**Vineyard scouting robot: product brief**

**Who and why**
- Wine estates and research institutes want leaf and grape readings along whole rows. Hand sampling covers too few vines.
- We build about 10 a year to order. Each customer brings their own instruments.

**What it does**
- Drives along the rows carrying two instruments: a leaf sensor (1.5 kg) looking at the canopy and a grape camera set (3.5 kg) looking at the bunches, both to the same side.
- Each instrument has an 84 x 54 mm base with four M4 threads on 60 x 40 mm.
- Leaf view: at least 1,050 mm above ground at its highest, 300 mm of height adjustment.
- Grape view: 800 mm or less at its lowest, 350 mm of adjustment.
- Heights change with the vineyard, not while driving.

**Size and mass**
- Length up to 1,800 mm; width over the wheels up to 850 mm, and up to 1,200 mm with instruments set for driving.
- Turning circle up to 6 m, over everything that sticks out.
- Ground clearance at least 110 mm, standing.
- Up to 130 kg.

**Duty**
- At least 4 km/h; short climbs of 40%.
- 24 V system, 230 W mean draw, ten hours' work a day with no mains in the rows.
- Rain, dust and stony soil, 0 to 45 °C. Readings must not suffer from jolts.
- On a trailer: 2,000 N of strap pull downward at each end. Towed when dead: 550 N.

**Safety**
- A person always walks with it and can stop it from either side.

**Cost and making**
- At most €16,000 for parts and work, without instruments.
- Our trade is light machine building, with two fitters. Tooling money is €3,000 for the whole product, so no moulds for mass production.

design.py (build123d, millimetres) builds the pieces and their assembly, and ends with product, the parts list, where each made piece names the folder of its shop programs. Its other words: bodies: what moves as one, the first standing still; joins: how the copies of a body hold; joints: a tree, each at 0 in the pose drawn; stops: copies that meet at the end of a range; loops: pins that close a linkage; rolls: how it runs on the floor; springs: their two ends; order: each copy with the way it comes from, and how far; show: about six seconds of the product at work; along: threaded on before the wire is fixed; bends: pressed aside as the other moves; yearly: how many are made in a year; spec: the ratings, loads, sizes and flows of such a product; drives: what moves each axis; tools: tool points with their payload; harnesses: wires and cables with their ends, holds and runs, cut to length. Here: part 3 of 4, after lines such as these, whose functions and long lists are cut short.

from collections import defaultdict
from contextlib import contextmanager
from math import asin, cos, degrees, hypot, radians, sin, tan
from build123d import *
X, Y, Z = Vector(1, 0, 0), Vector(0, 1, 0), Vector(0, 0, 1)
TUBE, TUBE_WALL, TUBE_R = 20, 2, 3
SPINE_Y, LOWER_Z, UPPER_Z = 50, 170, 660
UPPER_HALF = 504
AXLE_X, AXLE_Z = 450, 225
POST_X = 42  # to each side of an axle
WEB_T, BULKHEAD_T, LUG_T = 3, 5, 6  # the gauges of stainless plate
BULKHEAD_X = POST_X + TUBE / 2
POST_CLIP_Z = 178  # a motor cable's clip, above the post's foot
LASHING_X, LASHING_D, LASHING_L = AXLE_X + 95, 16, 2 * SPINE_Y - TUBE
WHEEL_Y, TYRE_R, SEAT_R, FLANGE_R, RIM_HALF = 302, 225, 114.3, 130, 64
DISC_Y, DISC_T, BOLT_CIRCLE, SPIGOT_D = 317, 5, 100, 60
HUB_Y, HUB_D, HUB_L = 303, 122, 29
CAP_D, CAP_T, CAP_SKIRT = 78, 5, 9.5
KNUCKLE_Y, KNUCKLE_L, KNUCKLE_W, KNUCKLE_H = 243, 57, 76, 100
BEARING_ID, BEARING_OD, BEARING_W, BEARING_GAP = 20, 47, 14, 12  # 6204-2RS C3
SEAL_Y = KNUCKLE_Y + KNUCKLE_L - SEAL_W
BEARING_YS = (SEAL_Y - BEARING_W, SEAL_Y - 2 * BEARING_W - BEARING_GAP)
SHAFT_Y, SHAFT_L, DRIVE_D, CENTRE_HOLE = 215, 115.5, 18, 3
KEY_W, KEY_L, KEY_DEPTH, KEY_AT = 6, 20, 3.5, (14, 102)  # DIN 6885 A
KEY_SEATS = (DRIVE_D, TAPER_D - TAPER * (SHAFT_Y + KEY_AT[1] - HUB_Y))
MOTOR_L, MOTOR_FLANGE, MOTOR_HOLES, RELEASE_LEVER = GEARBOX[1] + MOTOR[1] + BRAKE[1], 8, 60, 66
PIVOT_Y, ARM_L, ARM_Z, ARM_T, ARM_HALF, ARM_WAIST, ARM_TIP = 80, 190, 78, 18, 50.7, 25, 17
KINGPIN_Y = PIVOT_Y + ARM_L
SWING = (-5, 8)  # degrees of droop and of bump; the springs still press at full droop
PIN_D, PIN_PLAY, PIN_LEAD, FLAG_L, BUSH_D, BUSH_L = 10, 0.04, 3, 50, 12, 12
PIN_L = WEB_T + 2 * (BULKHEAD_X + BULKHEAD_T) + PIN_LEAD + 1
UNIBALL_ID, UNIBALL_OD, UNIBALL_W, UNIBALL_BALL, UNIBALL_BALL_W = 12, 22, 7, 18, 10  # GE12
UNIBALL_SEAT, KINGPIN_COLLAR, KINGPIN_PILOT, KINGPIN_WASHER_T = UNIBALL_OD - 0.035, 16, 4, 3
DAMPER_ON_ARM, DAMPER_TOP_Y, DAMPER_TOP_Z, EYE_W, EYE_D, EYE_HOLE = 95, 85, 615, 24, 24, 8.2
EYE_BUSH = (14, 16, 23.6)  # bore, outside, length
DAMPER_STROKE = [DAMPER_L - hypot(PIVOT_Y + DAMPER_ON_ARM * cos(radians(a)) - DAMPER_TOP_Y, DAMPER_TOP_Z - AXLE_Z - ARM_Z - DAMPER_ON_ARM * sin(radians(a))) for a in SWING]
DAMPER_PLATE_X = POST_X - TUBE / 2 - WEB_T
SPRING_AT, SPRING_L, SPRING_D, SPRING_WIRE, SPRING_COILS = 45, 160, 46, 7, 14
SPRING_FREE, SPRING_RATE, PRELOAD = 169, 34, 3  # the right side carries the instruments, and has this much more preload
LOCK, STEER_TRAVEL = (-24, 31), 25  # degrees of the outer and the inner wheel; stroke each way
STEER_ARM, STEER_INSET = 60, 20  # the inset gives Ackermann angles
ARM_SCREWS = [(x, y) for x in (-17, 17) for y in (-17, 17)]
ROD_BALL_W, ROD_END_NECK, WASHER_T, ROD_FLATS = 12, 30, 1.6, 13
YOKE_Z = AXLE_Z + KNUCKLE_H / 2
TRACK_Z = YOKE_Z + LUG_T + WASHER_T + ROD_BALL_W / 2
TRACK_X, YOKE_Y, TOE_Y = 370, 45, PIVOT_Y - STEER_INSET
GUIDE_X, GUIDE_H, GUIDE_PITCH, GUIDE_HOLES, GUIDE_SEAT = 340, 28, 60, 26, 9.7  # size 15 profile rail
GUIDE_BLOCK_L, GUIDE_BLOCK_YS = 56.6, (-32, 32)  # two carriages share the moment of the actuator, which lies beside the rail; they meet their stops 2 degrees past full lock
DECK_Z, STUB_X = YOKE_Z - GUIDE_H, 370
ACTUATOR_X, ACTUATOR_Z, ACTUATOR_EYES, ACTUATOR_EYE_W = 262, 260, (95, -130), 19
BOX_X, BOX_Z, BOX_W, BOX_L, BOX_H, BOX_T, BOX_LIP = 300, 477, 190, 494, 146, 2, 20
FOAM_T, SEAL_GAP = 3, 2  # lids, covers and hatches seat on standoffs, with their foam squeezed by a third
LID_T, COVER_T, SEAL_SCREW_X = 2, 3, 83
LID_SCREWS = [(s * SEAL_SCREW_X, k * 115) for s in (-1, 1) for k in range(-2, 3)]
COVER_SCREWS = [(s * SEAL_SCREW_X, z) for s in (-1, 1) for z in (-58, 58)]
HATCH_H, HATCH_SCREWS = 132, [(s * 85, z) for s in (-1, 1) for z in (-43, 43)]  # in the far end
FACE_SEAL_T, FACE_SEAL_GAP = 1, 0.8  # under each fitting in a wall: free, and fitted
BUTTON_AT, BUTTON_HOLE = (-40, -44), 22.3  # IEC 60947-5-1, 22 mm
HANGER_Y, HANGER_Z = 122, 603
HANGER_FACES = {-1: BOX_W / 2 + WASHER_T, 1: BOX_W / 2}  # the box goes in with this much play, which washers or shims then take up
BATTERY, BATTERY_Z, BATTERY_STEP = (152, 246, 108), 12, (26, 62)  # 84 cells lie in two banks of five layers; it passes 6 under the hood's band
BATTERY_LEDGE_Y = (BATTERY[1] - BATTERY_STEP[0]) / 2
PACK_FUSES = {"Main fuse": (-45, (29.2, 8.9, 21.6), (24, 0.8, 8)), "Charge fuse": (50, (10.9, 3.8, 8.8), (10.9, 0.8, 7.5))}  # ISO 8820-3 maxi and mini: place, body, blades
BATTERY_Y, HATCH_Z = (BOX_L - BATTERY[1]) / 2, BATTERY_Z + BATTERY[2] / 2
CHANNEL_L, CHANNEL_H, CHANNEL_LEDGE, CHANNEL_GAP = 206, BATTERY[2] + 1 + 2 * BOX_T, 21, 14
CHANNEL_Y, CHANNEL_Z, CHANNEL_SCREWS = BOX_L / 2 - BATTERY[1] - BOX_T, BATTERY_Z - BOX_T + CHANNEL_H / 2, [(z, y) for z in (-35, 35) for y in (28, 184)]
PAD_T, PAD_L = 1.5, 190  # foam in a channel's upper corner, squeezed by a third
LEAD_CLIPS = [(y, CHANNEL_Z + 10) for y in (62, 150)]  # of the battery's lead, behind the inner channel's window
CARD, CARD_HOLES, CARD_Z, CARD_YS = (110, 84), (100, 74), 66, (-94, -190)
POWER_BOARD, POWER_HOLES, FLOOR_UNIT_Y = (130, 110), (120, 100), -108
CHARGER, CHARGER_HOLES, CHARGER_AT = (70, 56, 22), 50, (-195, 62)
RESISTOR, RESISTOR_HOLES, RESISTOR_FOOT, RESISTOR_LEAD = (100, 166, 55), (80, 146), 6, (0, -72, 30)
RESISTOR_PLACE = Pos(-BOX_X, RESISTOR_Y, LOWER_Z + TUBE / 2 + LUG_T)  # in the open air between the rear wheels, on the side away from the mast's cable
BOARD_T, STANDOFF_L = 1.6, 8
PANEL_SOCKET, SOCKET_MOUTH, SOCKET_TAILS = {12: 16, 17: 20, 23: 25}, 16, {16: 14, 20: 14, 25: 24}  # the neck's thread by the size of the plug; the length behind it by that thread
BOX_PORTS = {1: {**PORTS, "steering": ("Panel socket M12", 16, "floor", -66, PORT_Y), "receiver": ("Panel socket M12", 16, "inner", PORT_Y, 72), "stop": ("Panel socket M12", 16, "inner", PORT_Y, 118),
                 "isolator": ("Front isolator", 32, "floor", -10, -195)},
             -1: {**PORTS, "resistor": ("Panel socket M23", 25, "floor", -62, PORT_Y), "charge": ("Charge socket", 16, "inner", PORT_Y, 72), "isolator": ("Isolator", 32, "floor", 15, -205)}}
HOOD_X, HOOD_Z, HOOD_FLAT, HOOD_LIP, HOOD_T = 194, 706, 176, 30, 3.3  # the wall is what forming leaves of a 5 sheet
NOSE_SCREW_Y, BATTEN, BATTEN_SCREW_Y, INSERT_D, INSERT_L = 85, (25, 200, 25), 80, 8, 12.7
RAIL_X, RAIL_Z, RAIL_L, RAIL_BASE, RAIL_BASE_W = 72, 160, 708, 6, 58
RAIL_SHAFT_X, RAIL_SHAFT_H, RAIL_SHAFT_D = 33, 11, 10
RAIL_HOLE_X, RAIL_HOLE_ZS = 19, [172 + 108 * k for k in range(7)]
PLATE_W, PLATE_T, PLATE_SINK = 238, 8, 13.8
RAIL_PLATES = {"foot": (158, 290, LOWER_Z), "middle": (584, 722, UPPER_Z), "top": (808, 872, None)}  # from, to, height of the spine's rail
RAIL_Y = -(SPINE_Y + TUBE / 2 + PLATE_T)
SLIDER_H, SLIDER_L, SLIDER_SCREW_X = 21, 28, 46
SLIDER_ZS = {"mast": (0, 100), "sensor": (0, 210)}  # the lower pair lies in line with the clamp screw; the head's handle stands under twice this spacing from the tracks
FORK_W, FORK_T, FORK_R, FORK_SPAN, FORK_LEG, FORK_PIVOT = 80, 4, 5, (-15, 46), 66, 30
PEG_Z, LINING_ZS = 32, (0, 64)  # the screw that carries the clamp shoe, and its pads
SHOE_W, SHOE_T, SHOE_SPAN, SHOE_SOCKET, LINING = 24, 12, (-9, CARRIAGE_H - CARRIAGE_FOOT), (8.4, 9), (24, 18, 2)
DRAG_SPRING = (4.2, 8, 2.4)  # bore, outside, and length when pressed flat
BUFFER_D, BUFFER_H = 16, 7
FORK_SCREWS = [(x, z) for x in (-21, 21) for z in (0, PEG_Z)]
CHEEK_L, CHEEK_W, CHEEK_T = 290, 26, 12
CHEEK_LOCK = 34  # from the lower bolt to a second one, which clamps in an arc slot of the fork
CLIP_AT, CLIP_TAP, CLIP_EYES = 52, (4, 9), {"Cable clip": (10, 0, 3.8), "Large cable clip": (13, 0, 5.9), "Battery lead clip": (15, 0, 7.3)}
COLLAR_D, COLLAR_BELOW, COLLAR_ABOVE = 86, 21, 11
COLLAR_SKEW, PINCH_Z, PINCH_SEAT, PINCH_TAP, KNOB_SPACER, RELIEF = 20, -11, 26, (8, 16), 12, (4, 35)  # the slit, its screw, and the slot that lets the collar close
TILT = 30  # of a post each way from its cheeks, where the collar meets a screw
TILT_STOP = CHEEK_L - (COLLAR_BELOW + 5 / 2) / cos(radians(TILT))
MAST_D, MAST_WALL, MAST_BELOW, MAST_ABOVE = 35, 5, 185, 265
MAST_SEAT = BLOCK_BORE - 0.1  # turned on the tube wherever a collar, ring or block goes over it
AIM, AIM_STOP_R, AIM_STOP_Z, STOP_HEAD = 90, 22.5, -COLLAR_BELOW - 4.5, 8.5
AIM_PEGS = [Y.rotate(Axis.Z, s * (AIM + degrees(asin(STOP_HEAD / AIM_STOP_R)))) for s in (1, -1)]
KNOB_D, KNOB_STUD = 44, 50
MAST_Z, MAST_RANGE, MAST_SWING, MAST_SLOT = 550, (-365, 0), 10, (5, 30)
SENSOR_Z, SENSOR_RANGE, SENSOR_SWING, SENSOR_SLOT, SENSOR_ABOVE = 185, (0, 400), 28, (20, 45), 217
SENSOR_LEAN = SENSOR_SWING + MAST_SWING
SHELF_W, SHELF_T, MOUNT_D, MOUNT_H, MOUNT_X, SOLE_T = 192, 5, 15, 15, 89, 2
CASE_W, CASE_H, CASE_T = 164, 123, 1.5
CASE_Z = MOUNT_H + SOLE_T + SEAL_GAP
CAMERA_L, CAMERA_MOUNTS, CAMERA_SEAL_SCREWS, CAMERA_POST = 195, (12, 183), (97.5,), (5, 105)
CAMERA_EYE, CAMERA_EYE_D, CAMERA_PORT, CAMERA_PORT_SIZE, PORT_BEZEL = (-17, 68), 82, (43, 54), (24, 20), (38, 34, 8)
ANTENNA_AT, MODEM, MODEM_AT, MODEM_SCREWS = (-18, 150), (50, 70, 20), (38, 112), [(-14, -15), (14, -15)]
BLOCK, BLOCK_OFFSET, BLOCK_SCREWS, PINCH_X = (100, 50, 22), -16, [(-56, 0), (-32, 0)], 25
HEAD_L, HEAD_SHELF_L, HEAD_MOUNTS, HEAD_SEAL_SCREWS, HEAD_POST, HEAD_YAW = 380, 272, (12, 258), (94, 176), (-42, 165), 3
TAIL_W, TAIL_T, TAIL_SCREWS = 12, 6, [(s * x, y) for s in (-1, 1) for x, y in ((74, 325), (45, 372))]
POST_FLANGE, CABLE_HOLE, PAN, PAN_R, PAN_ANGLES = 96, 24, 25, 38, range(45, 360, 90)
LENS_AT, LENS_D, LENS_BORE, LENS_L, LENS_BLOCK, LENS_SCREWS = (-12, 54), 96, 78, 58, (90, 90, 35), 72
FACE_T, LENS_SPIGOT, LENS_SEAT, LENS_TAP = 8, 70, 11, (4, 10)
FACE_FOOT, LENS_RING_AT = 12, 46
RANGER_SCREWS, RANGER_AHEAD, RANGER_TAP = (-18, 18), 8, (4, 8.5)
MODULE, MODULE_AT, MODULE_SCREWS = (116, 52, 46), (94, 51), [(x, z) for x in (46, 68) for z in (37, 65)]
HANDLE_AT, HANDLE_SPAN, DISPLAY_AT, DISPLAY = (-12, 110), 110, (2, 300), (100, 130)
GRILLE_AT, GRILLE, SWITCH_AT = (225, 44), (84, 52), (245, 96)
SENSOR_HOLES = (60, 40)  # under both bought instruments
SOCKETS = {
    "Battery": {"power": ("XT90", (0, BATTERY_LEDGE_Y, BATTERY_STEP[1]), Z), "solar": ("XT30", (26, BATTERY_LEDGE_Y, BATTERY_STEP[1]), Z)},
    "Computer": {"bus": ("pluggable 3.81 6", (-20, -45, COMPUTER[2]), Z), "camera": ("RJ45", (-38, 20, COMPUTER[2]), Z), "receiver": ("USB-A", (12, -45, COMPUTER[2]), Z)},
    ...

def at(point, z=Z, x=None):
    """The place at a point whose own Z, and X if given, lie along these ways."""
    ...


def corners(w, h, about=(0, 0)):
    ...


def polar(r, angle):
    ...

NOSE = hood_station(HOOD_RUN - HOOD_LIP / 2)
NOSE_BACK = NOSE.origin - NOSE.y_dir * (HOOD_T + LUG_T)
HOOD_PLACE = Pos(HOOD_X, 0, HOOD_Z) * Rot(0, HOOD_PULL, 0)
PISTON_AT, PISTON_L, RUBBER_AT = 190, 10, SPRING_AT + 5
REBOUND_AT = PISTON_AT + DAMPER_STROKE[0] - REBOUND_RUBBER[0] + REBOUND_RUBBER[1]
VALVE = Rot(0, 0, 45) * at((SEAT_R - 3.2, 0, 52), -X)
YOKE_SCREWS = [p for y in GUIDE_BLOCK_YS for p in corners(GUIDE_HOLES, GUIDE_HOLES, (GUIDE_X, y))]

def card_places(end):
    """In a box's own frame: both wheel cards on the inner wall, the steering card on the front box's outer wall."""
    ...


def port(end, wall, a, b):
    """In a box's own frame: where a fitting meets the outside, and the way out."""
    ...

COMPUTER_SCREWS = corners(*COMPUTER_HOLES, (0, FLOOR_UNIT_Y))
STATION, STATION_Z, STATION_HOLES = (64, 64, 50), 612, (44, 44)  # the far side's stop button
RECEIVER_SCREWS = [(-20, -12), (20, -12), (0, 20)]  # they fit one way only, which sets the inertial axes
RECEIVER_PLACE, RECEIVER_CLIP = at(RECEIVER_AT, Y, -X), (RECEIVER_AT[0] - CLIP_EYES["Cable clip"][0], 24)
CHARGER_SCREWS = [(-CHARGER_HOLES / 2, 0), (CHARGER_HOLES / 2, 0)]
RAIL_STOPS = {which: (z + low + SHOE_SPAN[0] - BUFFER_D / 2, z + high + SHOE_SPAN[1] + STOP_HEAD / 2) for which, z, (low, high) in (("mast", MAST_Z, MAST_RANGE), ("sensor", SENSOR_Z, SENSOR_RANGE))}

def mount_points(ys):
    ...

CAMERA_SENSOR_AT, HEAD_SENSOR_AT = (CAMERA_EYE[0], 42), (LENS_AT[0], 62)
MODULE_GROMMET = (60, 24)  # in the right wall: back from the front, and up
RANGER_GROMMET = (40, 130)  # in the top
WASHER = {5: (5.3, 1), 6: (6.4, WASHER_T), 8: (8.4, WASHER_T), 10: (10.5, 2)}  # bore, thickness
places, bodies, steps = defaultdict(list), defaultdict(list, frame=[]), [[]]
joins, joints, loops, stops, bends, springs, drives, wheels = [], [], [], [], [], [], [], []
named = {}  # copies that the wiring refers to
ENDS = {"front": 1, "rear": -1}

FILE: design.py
CORNERS = {f"{e} {s}": (end, side) for e, end in ENDS.items() for s, side in (("right", -1), ("left", 1))}
VALVE_ANGLES = {"front": 128, "rear": -62}


def copy(piece, place, body="frame"):
    places[piece].append(place)
    bodies[body].append(name := f"{piece}-{len(places[piece])}")
    return name


def put(names, way=None, travel=40, then=(), **more):
    """One step; the moves lead from the copies' place outward."""
    moves = {"path": [way * travel, *then]} if then else {"from": way, "travel": travel} if way is not None else {}
    steps[-1].append({"put": list(names), **moves, **more})
    return names


def fit(piece, place, way=None, travel=40, body="frame", **more):
    return put([copy(piece, place, body)], way, travel, **more)[0]


def fasten(piece, points, way, body="frame", travel=None, x=None, **more):
    """Like parts that come along their own axes in one step."""
    length = piece.partition(",")[0].rpartition("x")[2]
    return put([copy(piece, at(p, way, x), body) for p in points], way, travel or (int(length) + 2 if length.isdigit() else 12), **more)


def join(how, names, others):
    joins.extend([a, b, how] for a in ([names] if isinstance(names, str) else names) for b in ([others] if isinstance(others, str) else others))


def joint(name, kind, on, moves, point, axis, **more):
    joints.append({"name": name, "type": kind, "on": on, "moves": moves, "at": point, "axis": axis, **more})


@contextmanager
def group(name, way=None, travel=40, **more):
    steps.append([])
    yield
    inner = steps.pop()
    steps[-1].append({"group": name, "steps": inner})
    put(["@" + name], way, travel, **more)


def on(place, x=0, y=0, z=0):
    return (place * Pos(x, y, z)).position


def weld_spine():
    """TIG welded in a jig, whose gauge blocks leave the wishbones 0.6 of end play; the pins' holes are then reamed in line."""
    sides = (-SPINE_Y, SPINE_Y)
    bulkhead = lambda end, k: at((end * (AXLE_X + k * (BULKHEAD_X + BULKHEAD_T / 2)), 0, AXLE_Z), X, Y)
    lower = put([copy("Lower rail", Pos(0, y, LOWER_Z)) for y in sides])
    stubs = put([copy("Deck stub", at((STUB_X, y, LOWER_Z + TUBE / 2), Z, -X * y)) for y in sides], Z)
    joins.extend([a, b, "weld"] for a, b in zip(stubs, lower))
    join("weld", fit("Steering deck", Pos(0, 0, DECK_Z - LUG_T), Z), stubs)
    posts = []
    for end in ENDS.values():
        for k in (-1, 1):
            web = named["bulkhead", end, k] = fit("Bulkhead", bulkhead(end, k), X * end, 420)
            pair = put([copy("Frame post", at((end * (AXLE_X + k * POST_X), y, LOWER_Z + TUBE / 2), Z, -X * y)) for y in sides], Z, 160)
            join("weld", web, lower + pair)
            join("weld", fit("Damper plate", at((end * (AXLE_X + k * (DAMPER_PLATE_X + WEB_T / 2)), 0, DAMPER_TOP_Z), X, Y), Z, 60), pair)
            posts.append(pair)
    join("weld", fit("Toe bracket", at((-TRACK_X, 0, YOKE_Z), Z, Y), X), named["bulkhead", -1, -1])
    upper = named["upper rails"] = put([copy("Upper rail", Pos(0, y, UPPER_Z)) for y in sides], Z)
    joins.extend([post, rail, "weld"] for pair in posts for rails in (lower, upper) for post, rail in zip(pair, rails))
    for rails, z in ((lower, LOWER_Z), (upper, UPPER_Z)):
        for rail, y in zip(rails, sides):
            join("weld", fasten("Rail boss", [(x, y, z) for x in (-RAIL_X, RAIL_X)], Y * (y / SPINE_Y), travel=TUBE + 5), rail)
    for end in ENDS.values():
        for k in (-1, 1):
            join("weld", fit("Box hanger", at((end * (BOX_X + k * (HANGER_FACES[k] + LUG_T / 2)), 0, UPPER_Z), X, Y), Z, 130), upper)
        flip = Rot(0, 0, 90 - 90 * end)
        join("weld", fit("Lashing bar", at((end * LASHING_X, 0, LOWER_Z), Y), -Z), lower)
        join("weld", fit("Nose plate", flip * at(NOSE_BACK, NOSE.y_dir, Y), X * end), lower)
    join("weld", put([copy("Resistor bar", RESISTOR_PLACE * Pos(s * RESISTOR_HOLES[0] / 2, 0, -LUG_T)) for s in (-1, 1)], Z), lower)
    for end in ENDS.values():  # after passivating; the plugs grip by oversize ribs
        joins.extend([plug, rail, "press"] for plug, rail in zip(fasten("Tube plug", [(end * UPPER_HALF, y, UPPER_Z) for y in sides], X * end), upper))


def fit_steering():
    guide, screw = Pos(GUIDE_X, 0, DECK_Z), Pos(ACTUATOR_X, 0, ACTUATOR_Z)
    _, right, left = put([copy("Steering rail", guide), *(copy("Steering carriage", guide * Pos(0, y), "steering yoke") for y in GUIDE_BLOCK_YS)], -X, 80)
    fasten("Cap screw M4x16, thread lock", [on(guide, 0, s * GUIDE_PITCH / 2, GUIDE_SEAT) for s in (-1, 1)], Z, aside={right: -Y * 34, left: Y * 34})
    for piece, z in (("Stop sleeve", GUIDE_SEAT), ("Cap screw M4x20, thread lock", GUIDE_SEAT + 5)):  # these heads stand proud, as hard stops behind the actuator's limit switches
        fasten(piece, [on(guide, 0, s * 1.5 * GUIDE_PITCH, z) for s in (-1, 1)], Z)
    case, ram = put([copy("Steering actuator", screw), copy("Actuator rod", screw, "steering yoke")], Z, 60)
    fit("Steering yoke", Pos(0, 0, YOKE_Z), Z, body="steering yoke")
    fasten("Cap screw M4x10, thread lock", [(*p, YOKE_Z + LUG_T) for p in YOKE_SCREWS], Z, "steering yoke")
    for y, top, body in zip(ACTUATOR_EYES, (DECK_Z + ACTUATOR_EYE_W, YOKE_Z + LUG_T), ("frame", "steering yoke")):
        fasten("Button screw M8x35", [(ACTUATOR_X, y, top)], Z, body)
        fasten("Lock nut M8", [(ACTUATOR_X, y, top - ACTUATOR_EYE_W - LUG_T)], -Z, body)
    joint("steering", "slide", "frame", "steering yoke", guide.position, Y, range=[-STEER_TRAVEL, STEER_TRAVEL])
    drives.append({"joint": "steering", "by": [case, ram], "rated": 1000, "peak": 1500, "speed": 17, "brake": True})  # it has no brake: its screw locks itself


def corner_point(corner):
    """Points of a corner, from its axle in the middle plane: toward the robot's end, outward, up."""
    end, side = CORNERS[corner]
    return lambda x, y, z=0: Vector(end * (AXLE_X + x), side * y, AXLE_Z + z)


def motor_place(corner):
    end, side = CORNERS[corner]
    return at(corner_point(corner)(0, KNUCKLE_Y), -Y * side, X * end)


def wheel_place(corner, y):
    angle = radians(VALVE_ANGLES[corner.split()[0]] - 45)
    return at(corner_point(corner)(0, y), Y * CORNERS[corner][1], (cos(angle), 0, sin(angle)))

def fit_corner(corner):
    end, side = CORNERS[corner]
    p, out, steered = corner_point(corner), Y * side, end > 0
    wheel, knuckle, link, damper, ram = (f"{corner} {b}" for b in ("wheel", "knuckle", "track rod", "damper", "damper rod"))
    arms = {-1: f"{corner} lower wishbone", 1: f"{corner} upper wishbone"}
    swivel = f"{corner} lower ball" if steered else knuckle
    axle = lambda y: wheel_place(corner, y)
    radial = Plane(axle(0)).x_dir
    key = lambda k: fit("Key", at(p(0, SHAFT_Y + KEY_AT[k]) + radial * (KEY_SEATS[k] / 2 - KEY_DEPTH), radial, out), radial, 8, wheel)

    def bearing(y):
        inner, outer = put([copy("Bearing inner ring", axle(y), wheel), copy("Bearing outer ring", axle(y), knuckle)], -out, 60)
        join("press", outer, housing)
        return inner

    with group(f"{corner} corner", out, 200):
        housing = fit("Knuckle", at(p(0, KNUCKLE_Y), out, -X * side), body=knuckle)
        join("press", fit("Lip seal", axle(SEAL_Y), out, 15, knuckle), housing)  # its rubber case is 0.25 oversize, and drawn as fitted
        rings = [bearing(BEARING_YS[0])]
        put([copy("Outer spacer", axle(BEARING_YS[1] + BEARING_W), knuckle), copy("Inner spacer", axle(BEARING_YS[1] + BEARING_W), wheel)], -out, 50)
        rings.append(bearing(BEARING_YS[1]))
        join("press", fit("Wheel shaft", axle(SHAFT_Y), out, 100, wheel), rings)
        fit("Shaft nut", axle(BEARING_YS[1]) * Rot(180, 0, 0), -out, 45, wheel)
        key(0)
        motor, output = put([copy("Gearmotor", motor_place(corner), knuckle), copy("Gearmotor output", axle(KNUCKLE_Y) * Rot(180, 0, 0), wheel)], -out, 50)
        for up in arms:
            fasten("Cap screw M6x20, thread lock", [p(k * MOTOR_HOLES / 2, KNUCKLE_Y - MOTOR_FLANGE, up * MOTOR_HOLES / 2) for k in (-1, 1)], -out, knuckle, then=[Z * up * 60])
        fit("Steering arm", at(p(0, KINGPIN_Y, (KNUCKLE_H + LUG_T) / 2), Z * end * side, X * end), Z, 20, knuckle)
        fasten("Button screw M6x16, thread lock", [p(x, KINGPIN_Y + y, KNUCKLE_H / 2 + LUG_T) for x, y in ARM_SCREWS], Z, knuckle)
        for up, arm in arms.items():
            fasten("Kingpin", [p(0, KINGPIN_Y, up * KNUCKLE_H / 2)], Z * up, knuckle)
            with group(arm, Z * up, 30):
                bone = fit("Wishbone", at(p(0, PIVOT_Y, up * ARM_Z), Z * up, X * side * up), body=arm)
                tip = Pos(p(0, KINGPIN_Y, up * ARM_Z))
                join("press", put([copy("Ball joint race", tip, arm), copy("Ball joint ball", tip, knuckle if up > 0 else swivel)], -Z * up, 20)[0], bone)
                fit("Snap ring", at(on(tip, z=-up * UNIBALL_W / 2), Z * up), -Z * up, 10, arm)
                for k in (-1, 1):
                    join("press", fit("Wishbone bush", at(p(k * ARM_HALF, PIVOT_Y, up * ARM_Z), -X * k * end), X * k * end, 15, arm), bone)  # sold oversize for an H7 bore, and drawn as fitted
            fasten("Kingpin washer", [p(0, KINGPIN_Y, up * (ARM_Z + UNIBALL_BALL_W / 2))], Z * up, knuckle)
            fasten("Cap screw M8x50, thread lock", [p(0, KINGPIN_Y, up * (ARM_Z + UNIBALL_BALL_W / 2 + KINGPIN_WASHER_T))], Z * up, knuckle)
        key(1)
        fit("Wheel hub", axle(HUB_Y), out, 30, wheel)
    flag = BULKHEAD_X + BULKHEAD_T + WEB_T
    for up, arm in arms.items():
        with group(f"{arm} pin", X * end, PIN_L + 4):
            pin = fit("Wishbone pin", head := at(p(flag, PIVOT_Y, up * ARM_Z), -X * end, -out))
            join("weld", fit("Pin flag", head, X * end, 10), pin)
    fasten("Cap screw M6x10, thread lock", [p(flag, PIVOT_Y - FLAG_L, up * ARM_Z) for up in arms], X * end)

    foot, top = p(0, PIVOT_Y + DAMPER_ON_ARM, ARM_Z), p(0, DAMPER_TOP_Y, DAMPER_TOP_Z - AXLE_Z)
    strut = at(foot, top - foot, X)
    fitted = SPRING_L - PRELOAD * (side < 0)
    with group(damper, path=[Z * 45, out * 250]):
        parts = [("Damper body", 0, damper), ("Damper rod", 0, ram), ("Bump rubber", RUBBER_AT, ram), ("Rebound rubber", REBOUND_AT, damper), ("Right coil spring" if side < 0 else "Coil spring", SPRING_AT, damper)]
        tube, piston, bump, rebound, spring, *_ = put([copy(piece, strut * Pos(0, 0, z), body) for piece, z, body in parts + [("Preload ring", SPRING_AT + fitted, damper)] * (side < 0)])
        for point, eye, turning, body in ((top, tube, damper, "frame"), (foot, piston, ram, arms[1])):
            join("press", fit("Eye bush", at(point - X * EYE_BUSH[2] / 2, X), X, 30, turning), eye)  # sold oversize for an H7 bore, and drawn as fitted
            fit("Eye sleeve", at(point - X * EYE_W / 2, X), X, 30, body)
    put([copy("Damper spacer", at(top + X * k * DAMPER_PLATE_X, -X * k)) for k in (-1, 1)], out, 40)
    for point, half, length, body in ((top, DAMPER_PLATE_X + WEB_T, 75, "frame"), (foot, ARM_WAIST, 60, arms[1])):
        fasten(f"Cap screw M8x{length}", [point + X * end * half], X * end, body)
        fasten("Lock nut M8", [point - X * end * half], -X * end, body, then=[-Z * 60, out * 350] if point is top else ())

    anchor = "steering yoke" if steered else "frame"
    inner, outer = Vector(end * TRACK_X, side * (YOKE_Y if steered else TOE_Y), TRACK_Z), p(-STEER_ARM, KINGPIN_Y - STEER_INSET, TRACK_Z - AXLE_Z)
    along = (outer - inner).normalized()
    eyes = ((inner, along, anchor), (outer, -along, knuckle))
    for point, _, body in eyes:
        fasten("Washer M8", [point - Z * (ROD_BALL_W / 2 + WASHER_T)], Z, body)
    with group(link, path=[Z * 4, -X * end * 60]):
        fit("Track rod" if steered else "Toe link", at(inner + along * ROD_END_NECK, along), body=link)
        for (point, way, body), head, nut in zip(eyes, ("Rod end", "Left-hand rod end"), ("Thin nut M8", "Left-hand thin nut")):
            with group(f"{link} end on {body}", -way, 20):
                put([copy(head, at(point, Z, way), link), copy(f"{head} ball", Pos(point), body)])
                fit(nut, at(point + way * (ROD_END_NECK - 4), way), way, 20, link)
    for point, _, body in eyes:
        fasten("Button screw M8x30", [point + Z * ROD_BALL_W / 2], Z, body)
        fasten("Lock nut M8", [(point.X, point.Y, YOKE_Z)], -Z, body, 14)
    clip = [p(POST_X, SPINE_Y - TUBE / 2 - t, LOWER_Z + TUBE / 2 + POST_CLIP_Z - AXLE_Z) for t in (0, 2)]
    named["clip", corner] = fit("Large cable clip", at(clip[0], -out, -Z), X * end, 30)
    fasten("Button screw M4x8, thread lock", clip[1:], -out, then=[X * end * 40])

    joint(f"{corner} suspension", "hinge", "frame", arms[-1], p(0, PIVOT_Y, -ARM_Z), X * side, range=SWING)
    joint(f"{corner} lower ball", "hinge", arms[-1], swivel, p(0, KINGPIN_Y, -ARM_Z), -X * side, range=SWING)
    if steered:
        joint(f"{corner} kingpin", "hinge", swivel, knuckle, p(0, KINGPIN_Y, -ARM_Z), Z, range=sorted(side * a for a in LOCK))
    joint(arms[1], "hinge", "frame", arms[1], p(0, PIVOT_Y, ARM_Z), X * side, range=SWING)
    joint(damper, "hinge", "frame", damper, top, X * side, range=[-1, 1])
    joint(ram, "slide", damper, ram, on(strut, z=PISTON_AT), (top - foot).normalized(), range=DAMPER_STROKE)
    joint(link, "ball", anchor, link, inner, along, range=[-12, 12])
    joint(wheel, "hinge", knuckle, wheel, p(0, BEARING_YS[0]), Y)
    loops.append({"between": [knuckle, arms[1]], "type": "ball", "at": p(0, KINGPIN_Y, ARM_Z), "axis": Z})
    loops.append({"between": [ram, arms[1]], "at": foot, "axis": X})
    loops.append({"between": [link, knuckle], "type": "ball", "at": outer, "axis": Z})
    cushions = [[rebound, piston], [bump, tube]]
    bends.extend(cushions)
    stops.extend({"joint": f"{corner} suspension", "at": a, "between": pair} for a, pair in zip(SWING, cushions))
    springs.append({"copy": spring, "from": [ram, on(strut, z=SPRING_AT)], "to": [damper, on(strut, z=SPRING_AT + SPRING_L)]})
    drives.append({"joint": wheel, "by": [motor, output], "rated": 26, "peak": 60, "speed": 354, "brake": True})
    named["motor", corner] = motor


def fit_wheel(corner):
    wheel, out, middle = f"{corner} wheel", Y * CORNERS[corner][1], wheel_place(corner, WHEEL_Y)
    tyre, rim, valve = put([copy("Tyre", middle, wheel), copy("Rim", middle, wheel), copy("Valve", middle * VALVE, wheel)], out, 140)
    join("press", valve, rim)  # a snap-in valve, which comes in the wheel
    wheels.append([wheel, tyre])
    disc = wheel_place(corner, DISC_Y + DISC_T)
    fasten("Hex bolt M10x20, thread lock", [on(disc * Rot(0, 0, 90 * k), BOLT_CIRCLE / 2) for k in range(4)], out, wheel)
    fit("Hub cap", cap := wheel_place(corner, HUB_Y + HUB_L), out, 60, wheel)
    fasten("Button screw M8x20, thread lock", [on(cap, z=CAP_T)], out, wheel)


OUT_OF_BOX = Z * (BOX_H + 14)


def box_point(end):
    """Points of a box, from the middle of its underside: toward the robot's end, y, up."""
    return lambda x, y, z=0: Vector(end * (BOX_X + x), y, BOX_Z + z)


def through_wall(piece, thread, point, way, body="frame", wall=BOX_T, travel=12, then=()):
    """A fitting that goes in from outside, on a rubber washer, and takes a nut inside."""
    fit(f"Face seal M{thread}", at(point, way), way, 5, body)
    name = fit(piece, at(point + way * FACE_SEAL_GAP, way), way, travel, body)
    fit(f"Panel nut M{thread}", at(point - way * wall, -way), -way, travel, body, then=then)
    return name


def mount_board(piece, place, holes, tray):
    way = Plane(place).z_dir
    join("press", put([copy("Standoff M3x8", place * Pos(x, y, -STANDOFF_L)) for x, y in corners(*holes)], -way, 10), tray)
    name = fit(piece, place, way, 20, then=[OUT_OF_BOX])
    fasten("Button screw M3x6, thread lock", [on(place, x, y, BOARD_T) for x, y in corners(*holes)], way, travel=30, then=[OUT_OF_BOX])
    return name


def seal_corners(piece, floor, w, length, host, body="frame"):
    """A bead in each corner of a folded box, from the inside of its floor."""
    beads = [copy(piece, floor * Pos(x, y) * Rot(0, 0, angle), body) for (x, y), angle in zip(corners(w, length), (0, -90, 90, 180))]
    join("glue", put(beads, in_place="poured"), host)  # gunned in


def fit_box(which):
    end = ENDS[which]
    p, onward = box_point(end), X * end
    with group(f"{which} box", path=[-Z * 40, -onward * 30, -Y * 500]):
        tray = named["tray", end] = fit(f"{which.title()} box", Pos(p(0, 0)))
        # Standoffs and nuts are self-clinching: the sheet flows into their undercuts, before it is coated
        join("press", put([copy("Standoff M4x4", at(p(x, BOX_T - BOX_L / 2, BOX_H / 2 + z), -Y)) for x, z in COVER_SCREWS], Y, 6), tray)
        join("press", put([copy("Standoff M4x4", at(p(x, BOX_L / 2 - BOX_T, HATCH_Z + z), Y)) for x, z in HATCH_SCREWS], -Y, 6), tray)
        for k in (-1, 1):
            inward = [-onward * k * 30, OUT_OF_BOX]
            join("press", put([copy("Standoff M4x4", at(p(x, y, BOX_H - BOX_T))) for x, y in LID_SCREWS if x * k > 0], -Z, 6, inward), tray)
            join("press", fasten("Clinch nut M6", [p(k * (BOX_W / 2 - BOX_T), y, HANGER_Z - BOX_Z) for y in (-HANGER_Y, HANGER_Y)], -onward * k, then=inward), tray)
        seal_corners("Box bead", Pos(p(0, 0, BOX_T)), BOX_W - 2 * BOX_T, BOX_L - 2 * BOX_T, tray)
        named["lead clips", end] = fasten("Battery lead clip", [p(BOX_T - BOX_W / 2, *q) for q in LEAD_CLIPS], onward, travel=40, x=Z, then=[OUT_OF_BOX])
        fasten("Sealing screw M4x12, thread lock", [p(-BOX_W / 2, *q) for q in LEAD_CLIPS], -onward)
        fasten("Lock nut M4", [p(BOX_T + 2 - BOX_W / 2, *q) for q in LEAD_CLIPS], onward, travel=40, then=[OUT_OF_BOX])
        for k in (-1, 1):
            web = at(p(k * (BOX_W / 2 - BOX_T - CHANNEL_GAP), CHANNEL_Y, CHANNEL_Z), -onward * k, Z * end * k)
            with group(f"{which} {'outer' if k > 0 else 'inner'} channel", path=[-onward * k * 30, OUT_OF_BOX]):
                channel = fit("Battery channel", web)
                join("press", put([copy("Standoff M4x16", web * at((*q, BOX_T), -Z)) for q in CHANNEL_SCREWS], -onward * k, 18), channel)
                corner = on(web, end * k * (CHANNEL_H / 2 - BOX_T), CHANNEL_L - PAD_L / 2 - 3, BOX_T)
                join("glue", fit("Battery pad", at(corner, Z.cross(onward * k), -Z), path=[-onward * k * 20 - Z * 20]), channel)
            fasten("Sealing screw M4x8, thread lock", [on(web, *q, -CHANNEL_GAP - BOX_T) for q in CHANNEL_SCREWS], onward * k)
        named["cards", end] = [mount_board("Drive card", Pos(p(0, 0)) * place, CARD_HOLES, tray) for place in card_places(end)]
        for use, (piece, thread, *where) in sorted(BOX_PORTS[end].items(), key=lambda item: port(end, *item[1][2:])[0].Z):
            point, way = port(end, *where)
            named["port", end, use] = through_wall(piece, thread, p(0, 0) + point, way, travel=42, then=[-X * point.X / 4] * (way.Z < 0 and abs(point.X) > 50) + [OUT_OF_BOX])
        named["charger", end] = fit("Solar charger", at(p(BOX_W / 2 - BOX_T, *CHARGER_AT), -onward, Y), -onward, 5, then=inward)
        fasten("Sealing screw M4x8, thread lock", [p(BOX_W / 2, CHARGER_AT[0] + y, CHARGER_AT[1]) for y, _ in CHARGER_SCREWS], onward)
        if end > 0:
            fit("Computer", Pos(p(0, FLOOR_UNIT_Y, BOX_T)), Z, 160)
            fasten("Sealing screw M4x8, thread lock", [p(*q) for q in COMPUTER_SCREWS], -Z)
        else:
            mount_board("Power board", Pos(p(0, FLOOR_UNIT_Y, STANDOFF_L)), POWER_HOLES, tray)
        face = -BOX_L / 2 - SEAL_GAP - COVER_T
        join("glue", fit("Cover gasket", at(p(0, -BOX_L / 2, BOX_H / 2), -Y), -Y), tray)
        with group(f"{which} service cover", -Y, 50):
            fit("Service cover", at(p(0, face + (COVER_T if end > 0 else 0), BOX_H / 2), -Y * end, onward))
            named["button", end] = through_wall("Emergency stop button", 22, p(BUTTON_AT[0], face, BOX_H / 2 + BUTTON_AT[1]), -Y, wall=COVER_T, travel=40)
        named["bench", end] = fasten("Button screw M4x8, thread lock", [p(x, face, BOX_H / 2 + z) for x, z in COVER_SCREWS], -Y)[0]
    put([copy("Washer M6", at(p(-BOX_W / 2, y, HANGER_Z - BOX_Z), -onward)) for y in (-HANGER_Y, HANGER_Y)], -Z, 20, [-onward * 20])
    for k, length in ((1, 12), (-1, 14)):
        fasten(f"Button screw M6x{length}, thread lock", [p(k * (HANGER_FACES[k] + LUG_T), y, HANGER_Z - BOX_Z) for y in (-HANGER_Y, HANGER_Y)], onward * k)


def shut_box(end):
    p = box_point(end)
    join("glue", fit("Lid gasket", Pos(p(0, 0, BOX_H)), path=[Z * 3, Y * 520]), named["tray", end])
    fit("Box lid", Pos(p(0, 0, BOX_H + SEAL_GAP)), path=[Z * 3, Y * 520])
    fasten("Button screw M4x8, thread lock", [p(x, y, BOX_H + SEAL_GAP + LID_T) for x, y in LID_SCREWS], Z)


def fit_battery(which):
    """It goes in last, from the left over the tyre, and stands in its channels whether the hatch is on or off."""
    end = ENDS[which]
    p = box_point(end)
    with group(f"{which} battery", Y, BATTERY[1] + 150):
        named["battery", end] = fit("Battery", pack := Pos(p(0, BATTERY_Y, BATTERY_Z)))
        join("press", put([copy(piece, pack * Pos(x, BATTERY_LEDGE_Y, BATTERY_STEP[1])) for piece, (x, *_) in PACK_FUSES.items()], Z, 12), named["battery", end])  # the blades stand in spring contacts
    with group(f"{which} hatch", path=[Y * 6, -Z * 12, Y * 200]):
        hatch = fit("Battery hatch", seat := at(p(0, BOX_L / 2 + SEAL_GAP, HATCH_Z), Y))
        join("glue", fit("Hatch gasket", seat * Pos(0, 0, -FOAM_T), -Y), hatch)
    fasten("Button screw M4x8, nylon patch", [on(seat, *q, COVER_T) for q in HATCH_SCREWS], Y)


def fit_stop_station():
    seat = at((0, SPINE_Y + TUBE / 2, UPPER_Z), Y, -X)
    case = seat * Pos(0, STATION_Z - UPPER_Z, COVER_T)
    with group("stop station", Y):
        fit("Stop plate", seat)
        put([copy("Stop station", case), copy("Stop station button", case * Pos(0, 0, STATION[2]))], Y)
        fasten("Button screw M4x8, nylon patch", [on(case, *q, -COVER_T) for q in corners(*STATION_HOLES)], -Y)
        fit("Receiver", seat * RECEIVER_PLACE, Z)
        fasten("Button screw M4x10, nylon patch", [on(seat * RECEIVER_PLACE, *q, -COVER_T) for q in RECEIVER_SCREWS], -Z)
        named["clip", "receiver"] = fit("Cable clip", clip := seat * Pos(*RECEIVER_CLIP, COVER_T), Y)
        fasten("Button screw M4x12", [on(clip, z=2)], Y)
        fasten("Lock nut M4", [on(clip, z=-COVER_T)], -Y)
    fasten("Button screw M6x16, thread lock", [on(seat, x, 0, COVER_T) for x in (-RAIL_X, RAIL_X)], Y)


def fit_brake_resistor():
    fit("Brake resistor", RESISTOR_PLACE, Z, 10, then=[X * 250, Y * 200])
    fasten("Button screw M6x12, thread lock", [on(RESISTOR_PLACE, *q, RESISTOR_FOOT) for q in corners(*RESISTOR_HOLES)], Z)


def fit_rail_plate(which):
    low, _, spine = RAIL_PLATES[which]
    fit(f"{which.title()} plate", at((0, RAIL_Y + PLATE_T, low), -Y), -Y if spine else Y)
    if spine:
        fasten("Countersunk screw M6x20, thread lock", [(x, RAIL_Y + 0.18, spine) for x in (-RAIL_X, RAIL_X)], -Y)


def fit_uprights():
    screws = lambda *plates: fasten("Button screw M5x12, thread lock", [(x + s, RAIL_Y - RAIL_BASE, z) for which in plates for z in RAIL_HOLE_ZS if RAIL_PLATES[which][0] < z < RAIL_PLATES[which][1] for x in (-RAIL_X, RAIL_X) for s in (-RAIL_HOLE_X, RAIL_HOLE_X)], -Y)
    fit_rail_plate("foot")
    fit_rail_plate("middle")
    named["rail", "mast"], named["rail", "sensor"] = put([copy("Guide rail", at((x, RAIL_Y, RAIL_Z), Z, -X)) for x in (-RAIL_X, RAIL_X)], -Y)
    screws("foot", "middle")
    fit_rail_plate("top")
    screws("top")


CARRIAGE_Y = RAIL_Y - SLIDER_H - PLATE_T
STANDS = {"mast": (-RAIL_X, MAST_Z, MAST_RANGE, MAST_SWING, 0), "sensor": (RAIL_X, SENSOR_Z, SENSOR_RANGE, SENSOR_SWING, SENSOR_LEAN)}
CARRIAGES = {"mast": ("Carriage plate", "Carriage fork", MAST_SLOT), "sensor": ("Sensor carriage plate", "Sensor fork", SENSOR_SLOT)}


def cheek_place(which):
    """At the lower bolts, Z up the cheeks."""
    x, z, _, swing, _ = STANDS[which]
    return Pos(x, CARRIAGE_Y - FORK_PIVOT, z) * Rot(swing, 0, 0)


def post_place(which):
    return Pos(on(cheek_place(which), z=CHEEK_L)) * Rot(STANDS[which][4], 0, 0)


MAST_TOP, SENSOR_TOP = on(post_place("mast"), z=MAST_ABOVE), on(post_place("sensor"), z=SENSOR_ABOVE)
CAMERA = Pos(MAST_TOP) * Pos(-CAMERA_POST[0], -CAMERA_POST[1], SHELF_T)
HEAD = Pos(SENSOR_TOP) * Rot(0, 0, HEAD_YAW) * Pos(-HEAD_POST[0], -HEAD_POST[1], 2 * SHELF_T)


def fit_shelf(piece, place, post, body):
    with group(piece.lower(), Z):
        plate = fit(piece, place * Pos(0, 0, -SHELF_T), body=body)
        join("press", fit("Shelf bush", place * Pos(*post), Z, 12, body), plate)
    return plate


def fit_sole(which, unit, place, mounts, standoffs, post, sensor, body, tail=()):
    fasten("Rubber mount", [on(place, *q) for q in mount_points(mounts)], Z, body)
    top = MOUNT_H + SOLE_T
    with group(f"{which.lower()} sole", Z):
        plate = fit(f"{which} sole", place * Pos(0, 0, MOUNT_H), body=body)
        join("press", put([copy("Standoff M4x4", place * Pos(*q, MOUNT_H), body) for q in mount_points(standoffs)], -Z, 6), plate)
        named["grommet", which] = fit("Sole grommet", place * Pos(*post, MOUNT_H), Z, 10, body)
        fit(unit, place * Pos(*sensor, top), Z, body=body)
        fasten("Sealing screw M4x8, thread lock", [on(place, *q, MOUNT_H) for q in corners(*SENSOR_HOLES, sensor)], -Z, body)
        join("glue", fit(f"{which} gasket", place * Pos(0, 0, top), Z, 130, body), plate)
        fasten("Gasket spacer", [on(place, *q, top) for q in [*mount_points(mounts), *tail]], Z, body)


def screw_housing(case, mounts, standoffs, body):
    for length, ys in ((10, mounts), (8, standoffs)):
        for s in (-1, 1):
            fasten(f"Button screw M4x{length}, thread lock", [on(case, s * MOUNT_X, y, CASE_T) for y in ys], Z, body, then=[Plane(case).x_dir * s * 30, Z * (CASE_H + 20)])


def seal_housing(case, length, housing, body):
    seal_corners("Housing bead", case * at((0, length / 2, CASE_H - CASE_T), -Z), CASE_W - 2 * CASE_T, length - 2 * CASE_T, housing, body)


def fit_camera(post, body):
    clamp = Pos(MAST_TOP - Z * BLOCK[2])
    join("clamp", fit("Mast block", clamp, Z, 30, body), post)
    fasten("Cap screw M6x40, thread lock", [on(clamp, PINCH_X, -BLOCK[1] / 2, BLOCK[2] / 2)], -Y, body)
    fit_shelf("Camera shelf", CAMERA, CAMERA_POST, body)
    fasten("Button screw M6x16, thread lock", [MAST_TOP + (*q, SHELF_T) for q in BLOCK_SCREWS], Z, body)
    fit_sole("Camera", "Leaf sensor", CAMERA, CAMERA_MOUNTS, CAMERA_SEAL_SCREWS, CAMERA_POST, CAMERA_SENSOR_AT, body)
    case = CAMERA * Pos(0, 0, CASE_Z)
    with group("camera housing", Z, 140):
        housing = fit("Camera housing", case, body=body)
        seal_housing(case, CAMERA_L, housing, body)
        join("glue", fit("Camera window", case * at((0, CASE_T + 3, 0), -Y), Y, 20, body), housing)
        join("glue", fit("Port bezel", case * at((CAMERA_PORT[0], 0, CAMERA_PORT[1]), -Y), -Y, body=body), housing)
        through_wall("Antenna", 12, on(case, *ANTENNA_AT, CASE_H), Z, body, CASE_T)
        fit("Radio modem", case * at((*MODEM_AT, CASE_H - CASE_T), -Z, -X), -Z, 130, body)
        fasten("Sealing screw M4x8, thread lock", [on(case, MODEM_AT[0] + x, MODEM_AT[1] + y, CASE_H) for x, y in MODEM_SCREWS], Z, body)
    screw_housing(case, CAMERA_MOUNTS, CAMERA_SEAL_SCREWS, body)


def fit_head(flange, post, clear):
    body = "sensor head"
    plate = fit_shelf("Head shelf", HEAD, HEAD_POST, body)
    for piece, z in (("Washer M5", 0), ("Cap screw M5x12, nylon patch", WASHER[5][1])):
        screws = fasten(piece, [on(HEAD * Pos(*HEAD_POST), *polar(PAN_R, a), -2 * SHELF_T - z) for a in PAN_ANGLES], -Z, body)
    joint("sensor pan", "hinge", post, body, SENSOR_TOP + Z * SHELF_T, Z, range=[-PAN, PAN], holds_by=[plate, flange], after=clear)
    stops.extend({"joint": "sensor pan", "at": a, "between": [screws[0], flange]} for a in (-PAN, PAN))
    fit_sole("Head", "Berry camera", HEAD, HEAD_MOUNTS, HEAD_SEAL_SCREWS, HEAD_POST, HEAD_SENSOR_AT, body, TAIL_SCREWS)
    case = HEAD * Pos(0, 0, CASE_Z)
    right, back = Plane(case).x_dir, Plane(case).y_dir
    front = lambda x, z, ahead: case * at((x, -ahead, z), -Y)
    inside = lambda points: [on(case, x, CASE_T, z) for x, z in points]
    with group("head housing", Z, 140):
        housing = fit("Head housing", case, body=body)
        seal_housing(case, HEAD_L, housing, body)
        join("glue", fit("Tail frame", case, -Z, 20, body), housing)
        face = fit("Head face", front(0, 0, 0), -back, body=body)
        mount = fit("Lens block", lens := front(*LENS_AT, FACE_T), -back, body=body)
        join("glue", face, [housing, mount])  # bedded in sealant; the screws carry the load
        fasten("Sealing screw M4x18, thread lock", inside(corners(LENS_SCREWS, LENS_SCREWS, LENS_AT)), back, body)
        fit("Flash module", front(*MODULE_AT, FACE_T), -back, body=body)
        fasten("Sealing screw M4x18, thread lock", inside(MODULE_SCREWS), back, body)
        join("glue", fit("Lens window", lens * Pos(0, 0, LENS_BLOCK[2] - LENS_SEAT), -back, body=body), mount)
        join("glue", hood := fit("Lens hood", lens * Pos(0, 0, LENS_BLOCK[2]), -back, body=body), mount)
        join("glue", fit("Lens ring", lens * Pos(0, 0, LENS_BLOCK[2] + LENS_RING_AT), -back, body=body), hood)
        fit("Range finder", ranger := case * Pos(LENS_AT[0], -FACE_T - RANGER_AHEAD, LENS_AT[1] + LENS_BLOCK[1] / 2), Z, body=body)
        fasten("Button screw M4x10, thread lock", [on(ranger, x, 0, 3) for x in RANGER_SCREWS], Z, body)
        fit("Wall grommet", case * at((CASE_W / 2 - CASE_T, *MODULE_GROMMET), X), right, 10, body)
        fit("Wall grommet", case * Pos(*RANGER_GROMMET, CASE_H - CASE_T), Z, 10, body)
        fit("Handle", case * Pos(*HANDLE_AT, CASE_H), Z, body=body)
        fasten("Sealing screw M6x12, nylon patch", [on(case, HANDLE_AT[0], HANDLE_AT[1] + s * HANDLE_SPAN / 2, CASE_H - CASE_T) for s in (-1, 1)], -Z, body)
        screen = case * Pos(*DISPLAY_AT, CASE_H)
        display, glass = put([copy("Display", screen, body), copy("Display glass", screen * Pos(0, 0, 1), body)], Z)
        join("glue", display, [housing, glass])  # bedded in elastic sealant; the glass comes in the display
        join("snap", fit("Vent grille", case * at((-CASE_W / 2, *GRILLE_AT), -X, Y), -right, 15, body), housing)
        through_wall("Service socket", 16, on(case, -CASE_W / 2, *SWITCH_AT), -right, body, CASE_T, 16)
    screw_housing(case, HEAD_MOUNTS, HEAD_SEAL_SCREWS, body)
    fasten("Sealing screw M4x12, thread lock", [on(HEAD, *q, MOUNT_H) for q in TAIL_SCREWS], -Z, body, then=[-Z * 30 - X * 30, -Y * 150])


def fit_carriage(which):
    """The knob presses a lined shoe on the rail through disc springs, which lie flat when it is tight. Half a turn back they still hold the stand's weight; two turns back it slides freely."""
    (x, z, travel, swing, _), (plate, quadrant, slot) = STANDS[which], CARRIAGES[which]
    body, arm, cheeks, base = f"{which} carriage", f"{which} arm", cheek_place(which), RAIL_Y - RAIL_BASE
    buffer = fit("Slide buffer", at((x, base, RAIL_STOPS[which][0]), -Y), -Y)
    fasten("Button screw M5x12, thread lock", [(x, base - BUFFER_H, RAIL_STOPS[which][0])], -Y)
    with group(body, Z, RAIL_L):
        fit(plate, at((x, RAIL_Y - SLIDER_H, z), -Y), body=body)
        put([copy("Slider", at((x, RAIL_Y, z + h), Z * s, -X * s), body) for s in (-1, 1) for h in SLIDER_ZS[which]], Y)
        fasten("Button screw M6x16, thread lock", [(x + s * SLIDER_SCREW_X, CARRIAGE_Y, z + h) for s in (-1, 1) for h in SLIDER_ZS[which]], -Y, body)
        legs = fit(quadrant, at((x, CARRIAGE_Y, z), -Y), -Y, body=body)
        fasten("Button screw M6x12, thread lock", [(x + dx, CARRIAGE_Y - FORK_T, z + h) for dx, h in FORK_SCREWS], -Y, body)
        fasten("Button screw M8x25, thread lock", [(x, CARRIAGE_Y - FORK_T, z + PEG_Z)], -Y, body)
        with group(f"{which} shoe", Y):
            shoe = fit("Clamp shoe", at((x, base - LINING[2], z), -Y), body=body)
            join("glue", linings := put([copy("Shoe lining", at((x, base, z + h), -Y), body) for h in LINING_ZS], Y), shoe)
            fit("Drag spring", spring := at((x, base - LINING[2] - SHOE_T + SHOE_SOCKET[1], z), -Y), -Y, 15, body)
        for s in (-1, 1):
            cheek = fit("Cheek", cheeks * at((s * (FORK_W + CHEEK_T) / 2, 0, 0), -X * x, Z), X * s, body=arm)
            for size, h in ((8, 0), (6, CHEEK_LOCK)):
                lock = fasten(f"Button screw M{size}x{25 if h else 30}", [on(cheeks, s * (FORK_W / 2 + CHEEK_T), 0, h)], X * s, arm)[0]
                for piece, t in (("Washer", 0), ("Lock nut", WASHER_T)):
                    fasten(f"{piece} M{size}", [on(cheeks, s * (FORK_W / 2 - FORK_T - t), 0, h)], -X * s, arm, 20, then=[-Y * 80])
        edge = 1 if x > 0 else -1
        named["clip", which] = fit("Cable clip", clip := cheeks * at((edge * (FORK_W + CHEEK_T) / 2, edge * CHEEK_W / 2, CLIP_AT), Y * edge, Z), X * edge, 30, arm)
        fasten("Button screw M4x8, thread lock", [on(clip, z=2)], Plane(clip).z_dir, arm, then=[X * edge * 40])
    top = fasten("Cap screw M5x5, thread lock", [(x, base, RAIL_STOPS[which][1])], -Y)[0]
    fasten("Star knob", [on(spring, z=DRAG_SPRING[2] + KNOB_STUD)], -Y, body, 32, Z)
    reach = [a - swing for a in slot]
    joint(f"{which} slide", "slide", "frame", body, (x, RAIL_Y - RAIL_SHAFT_H, z), Z, range=travel, holds_by=[linings[0], named["rail", which]])
    joint(f"{which} reach", "hinge", body, arm, cheeks.position, X, range=reach, holds_by=[cheek, legs], **({"after": ABOVE_HOODS} if which == "sensor" else {}))
    stops.extend({"joint": f"{which} slide", "at": a, "between": [shoe, end]} for a, end in zip(travel, (buffer, top)))
    stops.extend({"joint": f"{which} reach", "at": a, "between": [lock, legs]} for a in reach)
    return cheek, reach[1]


ABOVE_HOODS = {"mast slide": MAST_RANGE[0], "sensor slide": SENSOR_RANGE[1]}  # where the long head has room to swing

def fit_stand(which):
    cheek, reach = fit_carriage(which)
    arm, body, turning, collar = f"{which} arm", f"{which} collar", f"{which} post", post_place(which)
    up, slit, lean = Plane(collar).z_dir, collar * Rot(0, 0, -COLLAR_SKEW), STANDS[which][4] - STANDS[which][3]
    with group(turning, up, MAST_BELOW + 20):
        post = fit("Mast" if which == "mast" else "Sensor post", collar, body=turning)
        if which == "sensor":
            join("weld", flange := fit("Post flange", Pos(SENSOR_TOP) * Rot(0, 0, HEAD_YAW), Z, body=turning), post)  # TIG
        join("glue", fit("Post ring", collar * Pos(0, 0, COLLAR_ABOVE), -up, MAST_BELOW + 30, turning), post)
        ring = fit("Post collar", slit, -up, MAST_BELOW + 30, body)
        catch = fasten("Cap screw M5x5, thread lock", [on(collar, 0, AIM_STOP_R, -COLLAR_BELOW)], -up, body)[0]
        pegs = [fit("Cap screw M5x5, thread lock", peg := collar * at(way * MAST_SEAT / 2 + Z * AIM_STOP_Z, way), Plane(peg).z_dir, 40, turning) for way in AIM_PEGS]
        join("press", fit("Post bush", collar * Pos(0, 0, -MAST_BELOW), -up, 15, turning), post)  # it grips by oversize ribs
        for piece, out in (("Knob spacer", 0), ("Star knob", KNOB_SPACER)):
            fasten(piece, [on(slit, PINCH_X, -PINCH_SEAT - out, PINCH_Z)], -Plane(slit).y_dir, body, KNOB_STUD + 2, up)
    for s in (-1, 1):
        for piece, t in (("Washer M10", 0), ("Hex bolt M10x25, nylon patch", WASHER[10][1])):
            fasten(piece, [on(collar, s * (FORK_W / 2 + CHEEK_T + t))], X * s, body)
        stop = fasten("Button screw M5x20, thread lock", [on(cheek_place(which), s * (FORK_W / 2 + CHEEK_T), 0, TILT_STOP)], X * s, arm)[0]
    clear, tilt = ABOVE_HOODS if which == "sensor" else {}, (-TILT - lean, TILT - lean)
    joint(f"{which} tilt", "hinge", arm, body, collar.position, X, range=tilt, holds_by=[cheek, ring], after={**clear, f"{which} reach": reach})
    joint(f"{which} aim", "hinge", body, turning, collar.position, up, range=[-AIM, AIM], holds_by=[ring, post], **({"after": clear} if clear else {}))
    stops.extend({"joint": f"{which} tilt", "at": a, "between": [stop, ring]} for a in tilt)
    stops.extend({"joint": f"{which} aim", "at": a, "between": [peg, catch]} for a, peg in zip((-AIM, AIM), pegs))
    fit_camera(post, turning) if which == "mast" else fit_head(flange, turning, clear)


def fit_hood(which):
    end = ENDS[which]
    flip, seat, z = Rot(0, 0, 90 - 90 * end), BOX_X - HANGER_FACES[-1], HOOD_Z - HOOD_T - BATTEN[2] / 2
    with group(f"{which} hood", path=[X * end * 15, X * end * 200 + Z * 200]):
        hood = fit("Hood", flip * HOOD_PLACE)
        join("glue", batten := fit("Hood batten", flip * Pos(seat + BATTEN[0] / 2, 0, z), -Z), hood)
        join("press", fasten("Heat-set insert", [(end * seat, y, z) for y in (-BATTEN_SCREW_Y, BATTEN_SCREW_Y)], -X * end, travel=15), batten)  # knurled, and melted in
        named["panel", end], cells = put([copy("Panel laminate", flip), copy("Panel cells", flip)], Z)
        join("glue", named["panel", end], [hood, cells])  # elastic polyurethane on the hood; the cells come laminated in
    fasten("Button screw M6x16, nylon patch", [(end * (seat - LUG_T), y, z) for y in (-BATTEN_SCREW_Y, BATTEN_SCREW_Y)], -X * end)
    nose = Plane(flip * NOSE.location)
    for piece, h in (("Washer M6", 0), ("Button screw M6x12, nylon patch", WASHER_T)):
        fasten(piece, [nose.from_local_coords((y, h)) for y in (-NOSE_SCREW_Y, NOSE_SCREW_Y)], nose.y_dir)


weld_spine()
fit_steering()
for name in CORNERS:
    fit_corner(name)
fit_brake_resistor()
for name in ENDS:
    fit_box(name)
fit_uprights()
fit_stop_station()
for name in reversed(STANDS):
    fit_stand(name)
WIRED_AFTER = steps[0][-1]["put"][0]
for name in CORNERS:
    fit_wheel(name)
for name in ENDS:
    shut_box(ENDS[name])
    fit_hood(name)
for name in ENDS:
    fit_battery(name)


def every(piece, shape):
    return [place * shape for place in places[piece]]


# +24V    two 25.2 V batteries, each with a 40 A fuse at its socket and an isolator in its own box; they meet only on the power board. 37 A at rated torque,
#         76 A for seconds. Each path is 10 mm2 throughout and carries the 37 A alone. With both isolators off, no battery feeds anything outside its box
# SOLAR   each charger (2 A) feeds the battery of its own box, through that battery's second socket and 5 A fuse
# SOCKET  the charging socket feeds +24V (8 A, 10 A fuse), with the isolators on
# STOP    +24V through a 3 A fuse, the brake resistor's thermal switch and the three stop buttons in series. It alone feeds the brakes (0.25 A each), the cards'
#         gate drivers and the contactor's coil, and no motor can feed it: a button closes the brakes and takes the torque off, even with the contactor welded
# VM      +24V behind the contactor, precharged from STOP: a 15 A fuse for each wheel card (8 A, 18.5 A for seconds), 5 A for the steering card (2.5 A)
# DUMP    VM through a 20 A fuse of its own: the power board's chopper switches the brake resistor on at 30.8 V and off at 30.1 V (17 A, 520 W)
# PC_24V  3 A fuse: the computer, which feeds the receiver (USB) and the berry camera (PoE), and through that flash, range finder and display
# +12V    2 A converter: the cards' logic, the chopper's control, the leaf sensor and the radio modem
# +5V     on each card: its controller, and its motor's encoder or the actuator's potentiometer
# CAN     computer, five cards, power board, leaf sensor, radio modem
# Each box is wired and tried on the bench; every cable outside it is plugged.

CARD_BUS_PINS = ["+12V", "CANH", "STOP_24V", "CANL"]
CARD_PHASE_PINS = ["MOTOR_A", "MOTOR_B", "GND", "MOTOR_C"]
CARD_SENSOR_PINS = ["BRAKE_24V", "BRAKE", "+5V", "GND", "ENC_A", "ENC_B", "POT", "GND"]
FEED_PINS = [f"VM{k}" for k in range(1, 6)] + ["GND"] * 5
SIGNAL_PINS = ["PC_24V", "+12V", "CANH", "STOP_A", "RUN", "GND", "GND", "CANL", "STOP_24V", "STOP_OK"]
MAST_PINS = ["+12V", "CANH", "GND", "CANL"]
# Cores of a cable: net, pin on the card, colour, amps
MOTOR_CORES = [("MOTOR_A", "phases.1", "red", 8), ("MOTOR_B", "phases.2", "yellow", 8), ("MOTOR_C", "phases.4", "black", 8), ("BRAKE_24V", "sensor.1", "orange", 0.25), ("BRAKE", "sensor.2", "violet", 0.25),
               ("+5V", "sensor.3", "brown", 0.05), ("GND", "sensor.4", "blue", 0.05), ("ENC_A", "sensor.5", "white", 0.01), ("ENC_B", "sensor.6", "grey", 0.01)]
ACTUATOR_CORES = [("MOTOR_A", "phases.1", "red", 2.5), ("MOTOR_B", "phases.2", "black", 2.5), ("+5V", "sensor.3", "brown", 0.01), ("GND", "sensor.4", "blue", 0.01), ("POT", "sensor.7", "white", 0.01)]
RESISTOR_CORES = [("DUMP_PLUS", "dump.1", "red", 17), ("DUMP", "dump.2", "black", 17), ("STOP_FUSED", "dump.3", "brown", 1.3), ("STOP_A", "dump.4", "violet", 1.3)]
THREADED, BATTERY_CONTACT = {"fitted_in_place": True}, {"mm2": 10}
harnesses = []


def place_of(name):
    piece, _, number = name.rpartition("-")
    return places[piece][int(number) - 1]


def terminal(name, by, point, out, **more):
    """A cable's end on a copy, given in the piece's frame."""
    place = place_of(name)
    way = lambda v: on(place, *v) - on(place)
    return {"on": name, "by": by, "at": on(place, *point), "out": way(out), "row": way(Plane(at(point, out)).x_dir), **more}


def socket(name, use, **more):
    return terminal(name, *SOCKETS[name.rpartition("-")[0]][use], **more)


def grip(name, height=6):
    """A gland or grommet as a hold."""
    return {"by": name, "at": on(place_of(name), z=height), "along": Plane(place_of(name)).z_dir}


def clipped(name):
    return {"by": name, "at": on(place_of(name), *CLIP_EYES[name.rpartition("-")[0]]), "along": Plane(place_of(name)).y_dir}


def cable(name, start, end, holds, run, after=WIRED_AFTER, dressed_to=None, **kind):
    """One cable from plug to plug; up to the hold dressed_to it is bent to shape by hand."""
    runs = [run := ["start", *run, "end"]]
    if dressed_to:
        runs = [{"via": run[: run.index(dressed_to) + 1], "dressed": True}, run[run.index(dressed_to) :]]
    harnesses.append({"name": name, "after": after, "ends": {"start": start, "end": end}, "holds": holds, "runs": runs, "cables": [{**kind, "from": "start", "to": "end"}]})


def outside(end, use, pins, **more):
    """The plug on a box's socket."""
    name = named["port", end, use]
    return terminal(name, f"{name.split()[-1].partition('-')[0]} {pins}", (0, 0, SOCKET_MOUTH), Z, keyed="by its insert and label", **more)


def inside(end, use, wires=0):
    """The crimped tails of a box's socket, which stand in a ring; their contacts are pushed home on the bench, once its nut is tight."""
    name, thread = named["port", end, use], BOX_PORTS[end][use][1]
    pins = {str(k + 1): on(place_of(name), *polar(thread / 2 - 4.5, 360 * k / wires), -SOCKET_TAILS[thread]) for k in range(wires)}
    return terminal(name, "lead", (0, 0, -SOCKET_TAILS[thread]), -Z, **THREADED, **({"pins": pins} if pins else {}))


def through(cores, heavy):
    return [[net, str(k), str(k), colour + f" {heavy}" * (amps > 1), amps] for k, (net, _, colour, amps) in enumerate(cores, 1)]


def wire_card(name, end, use, card, cores, lengths, via):
    """From a socket to its card: the phases in one cable, brake and sensor in another of twisted pairs."""
    plug = lambda ref: {"board": card, "ref": ref, "keyed": "by length and label"}
    ends, runs, cables = {"socket": inside(end, use), "phases": plug("J2"), "sensor": plug("J5")}, [], []
    for (to, size, across, lower), length in zip((("phases", 1.5, {2: 6.6, 3: 7}, 0), ("sensor", 0.14, {3: 3.4, 6: 4.5}, 16)), lengths):
        own = [[net, pin.partition(".")[2], str(k), colour, amps] for k, (net, pin, colour, amps) in enumerate(cores, 1) if pin.startswith(to)]
        cables.append({"kind": f"{len(own)}x{size} cable", "d": across[len(own)], "from": to, "to": "socket", "cores": own})
        runs.append(["socket", length, via - Z * lower, to])
    harnesses.append({"name": name, "after": named["bench", end], "ends": ends, "runs": runs, "cables": cables})
    return harnesses[-1]
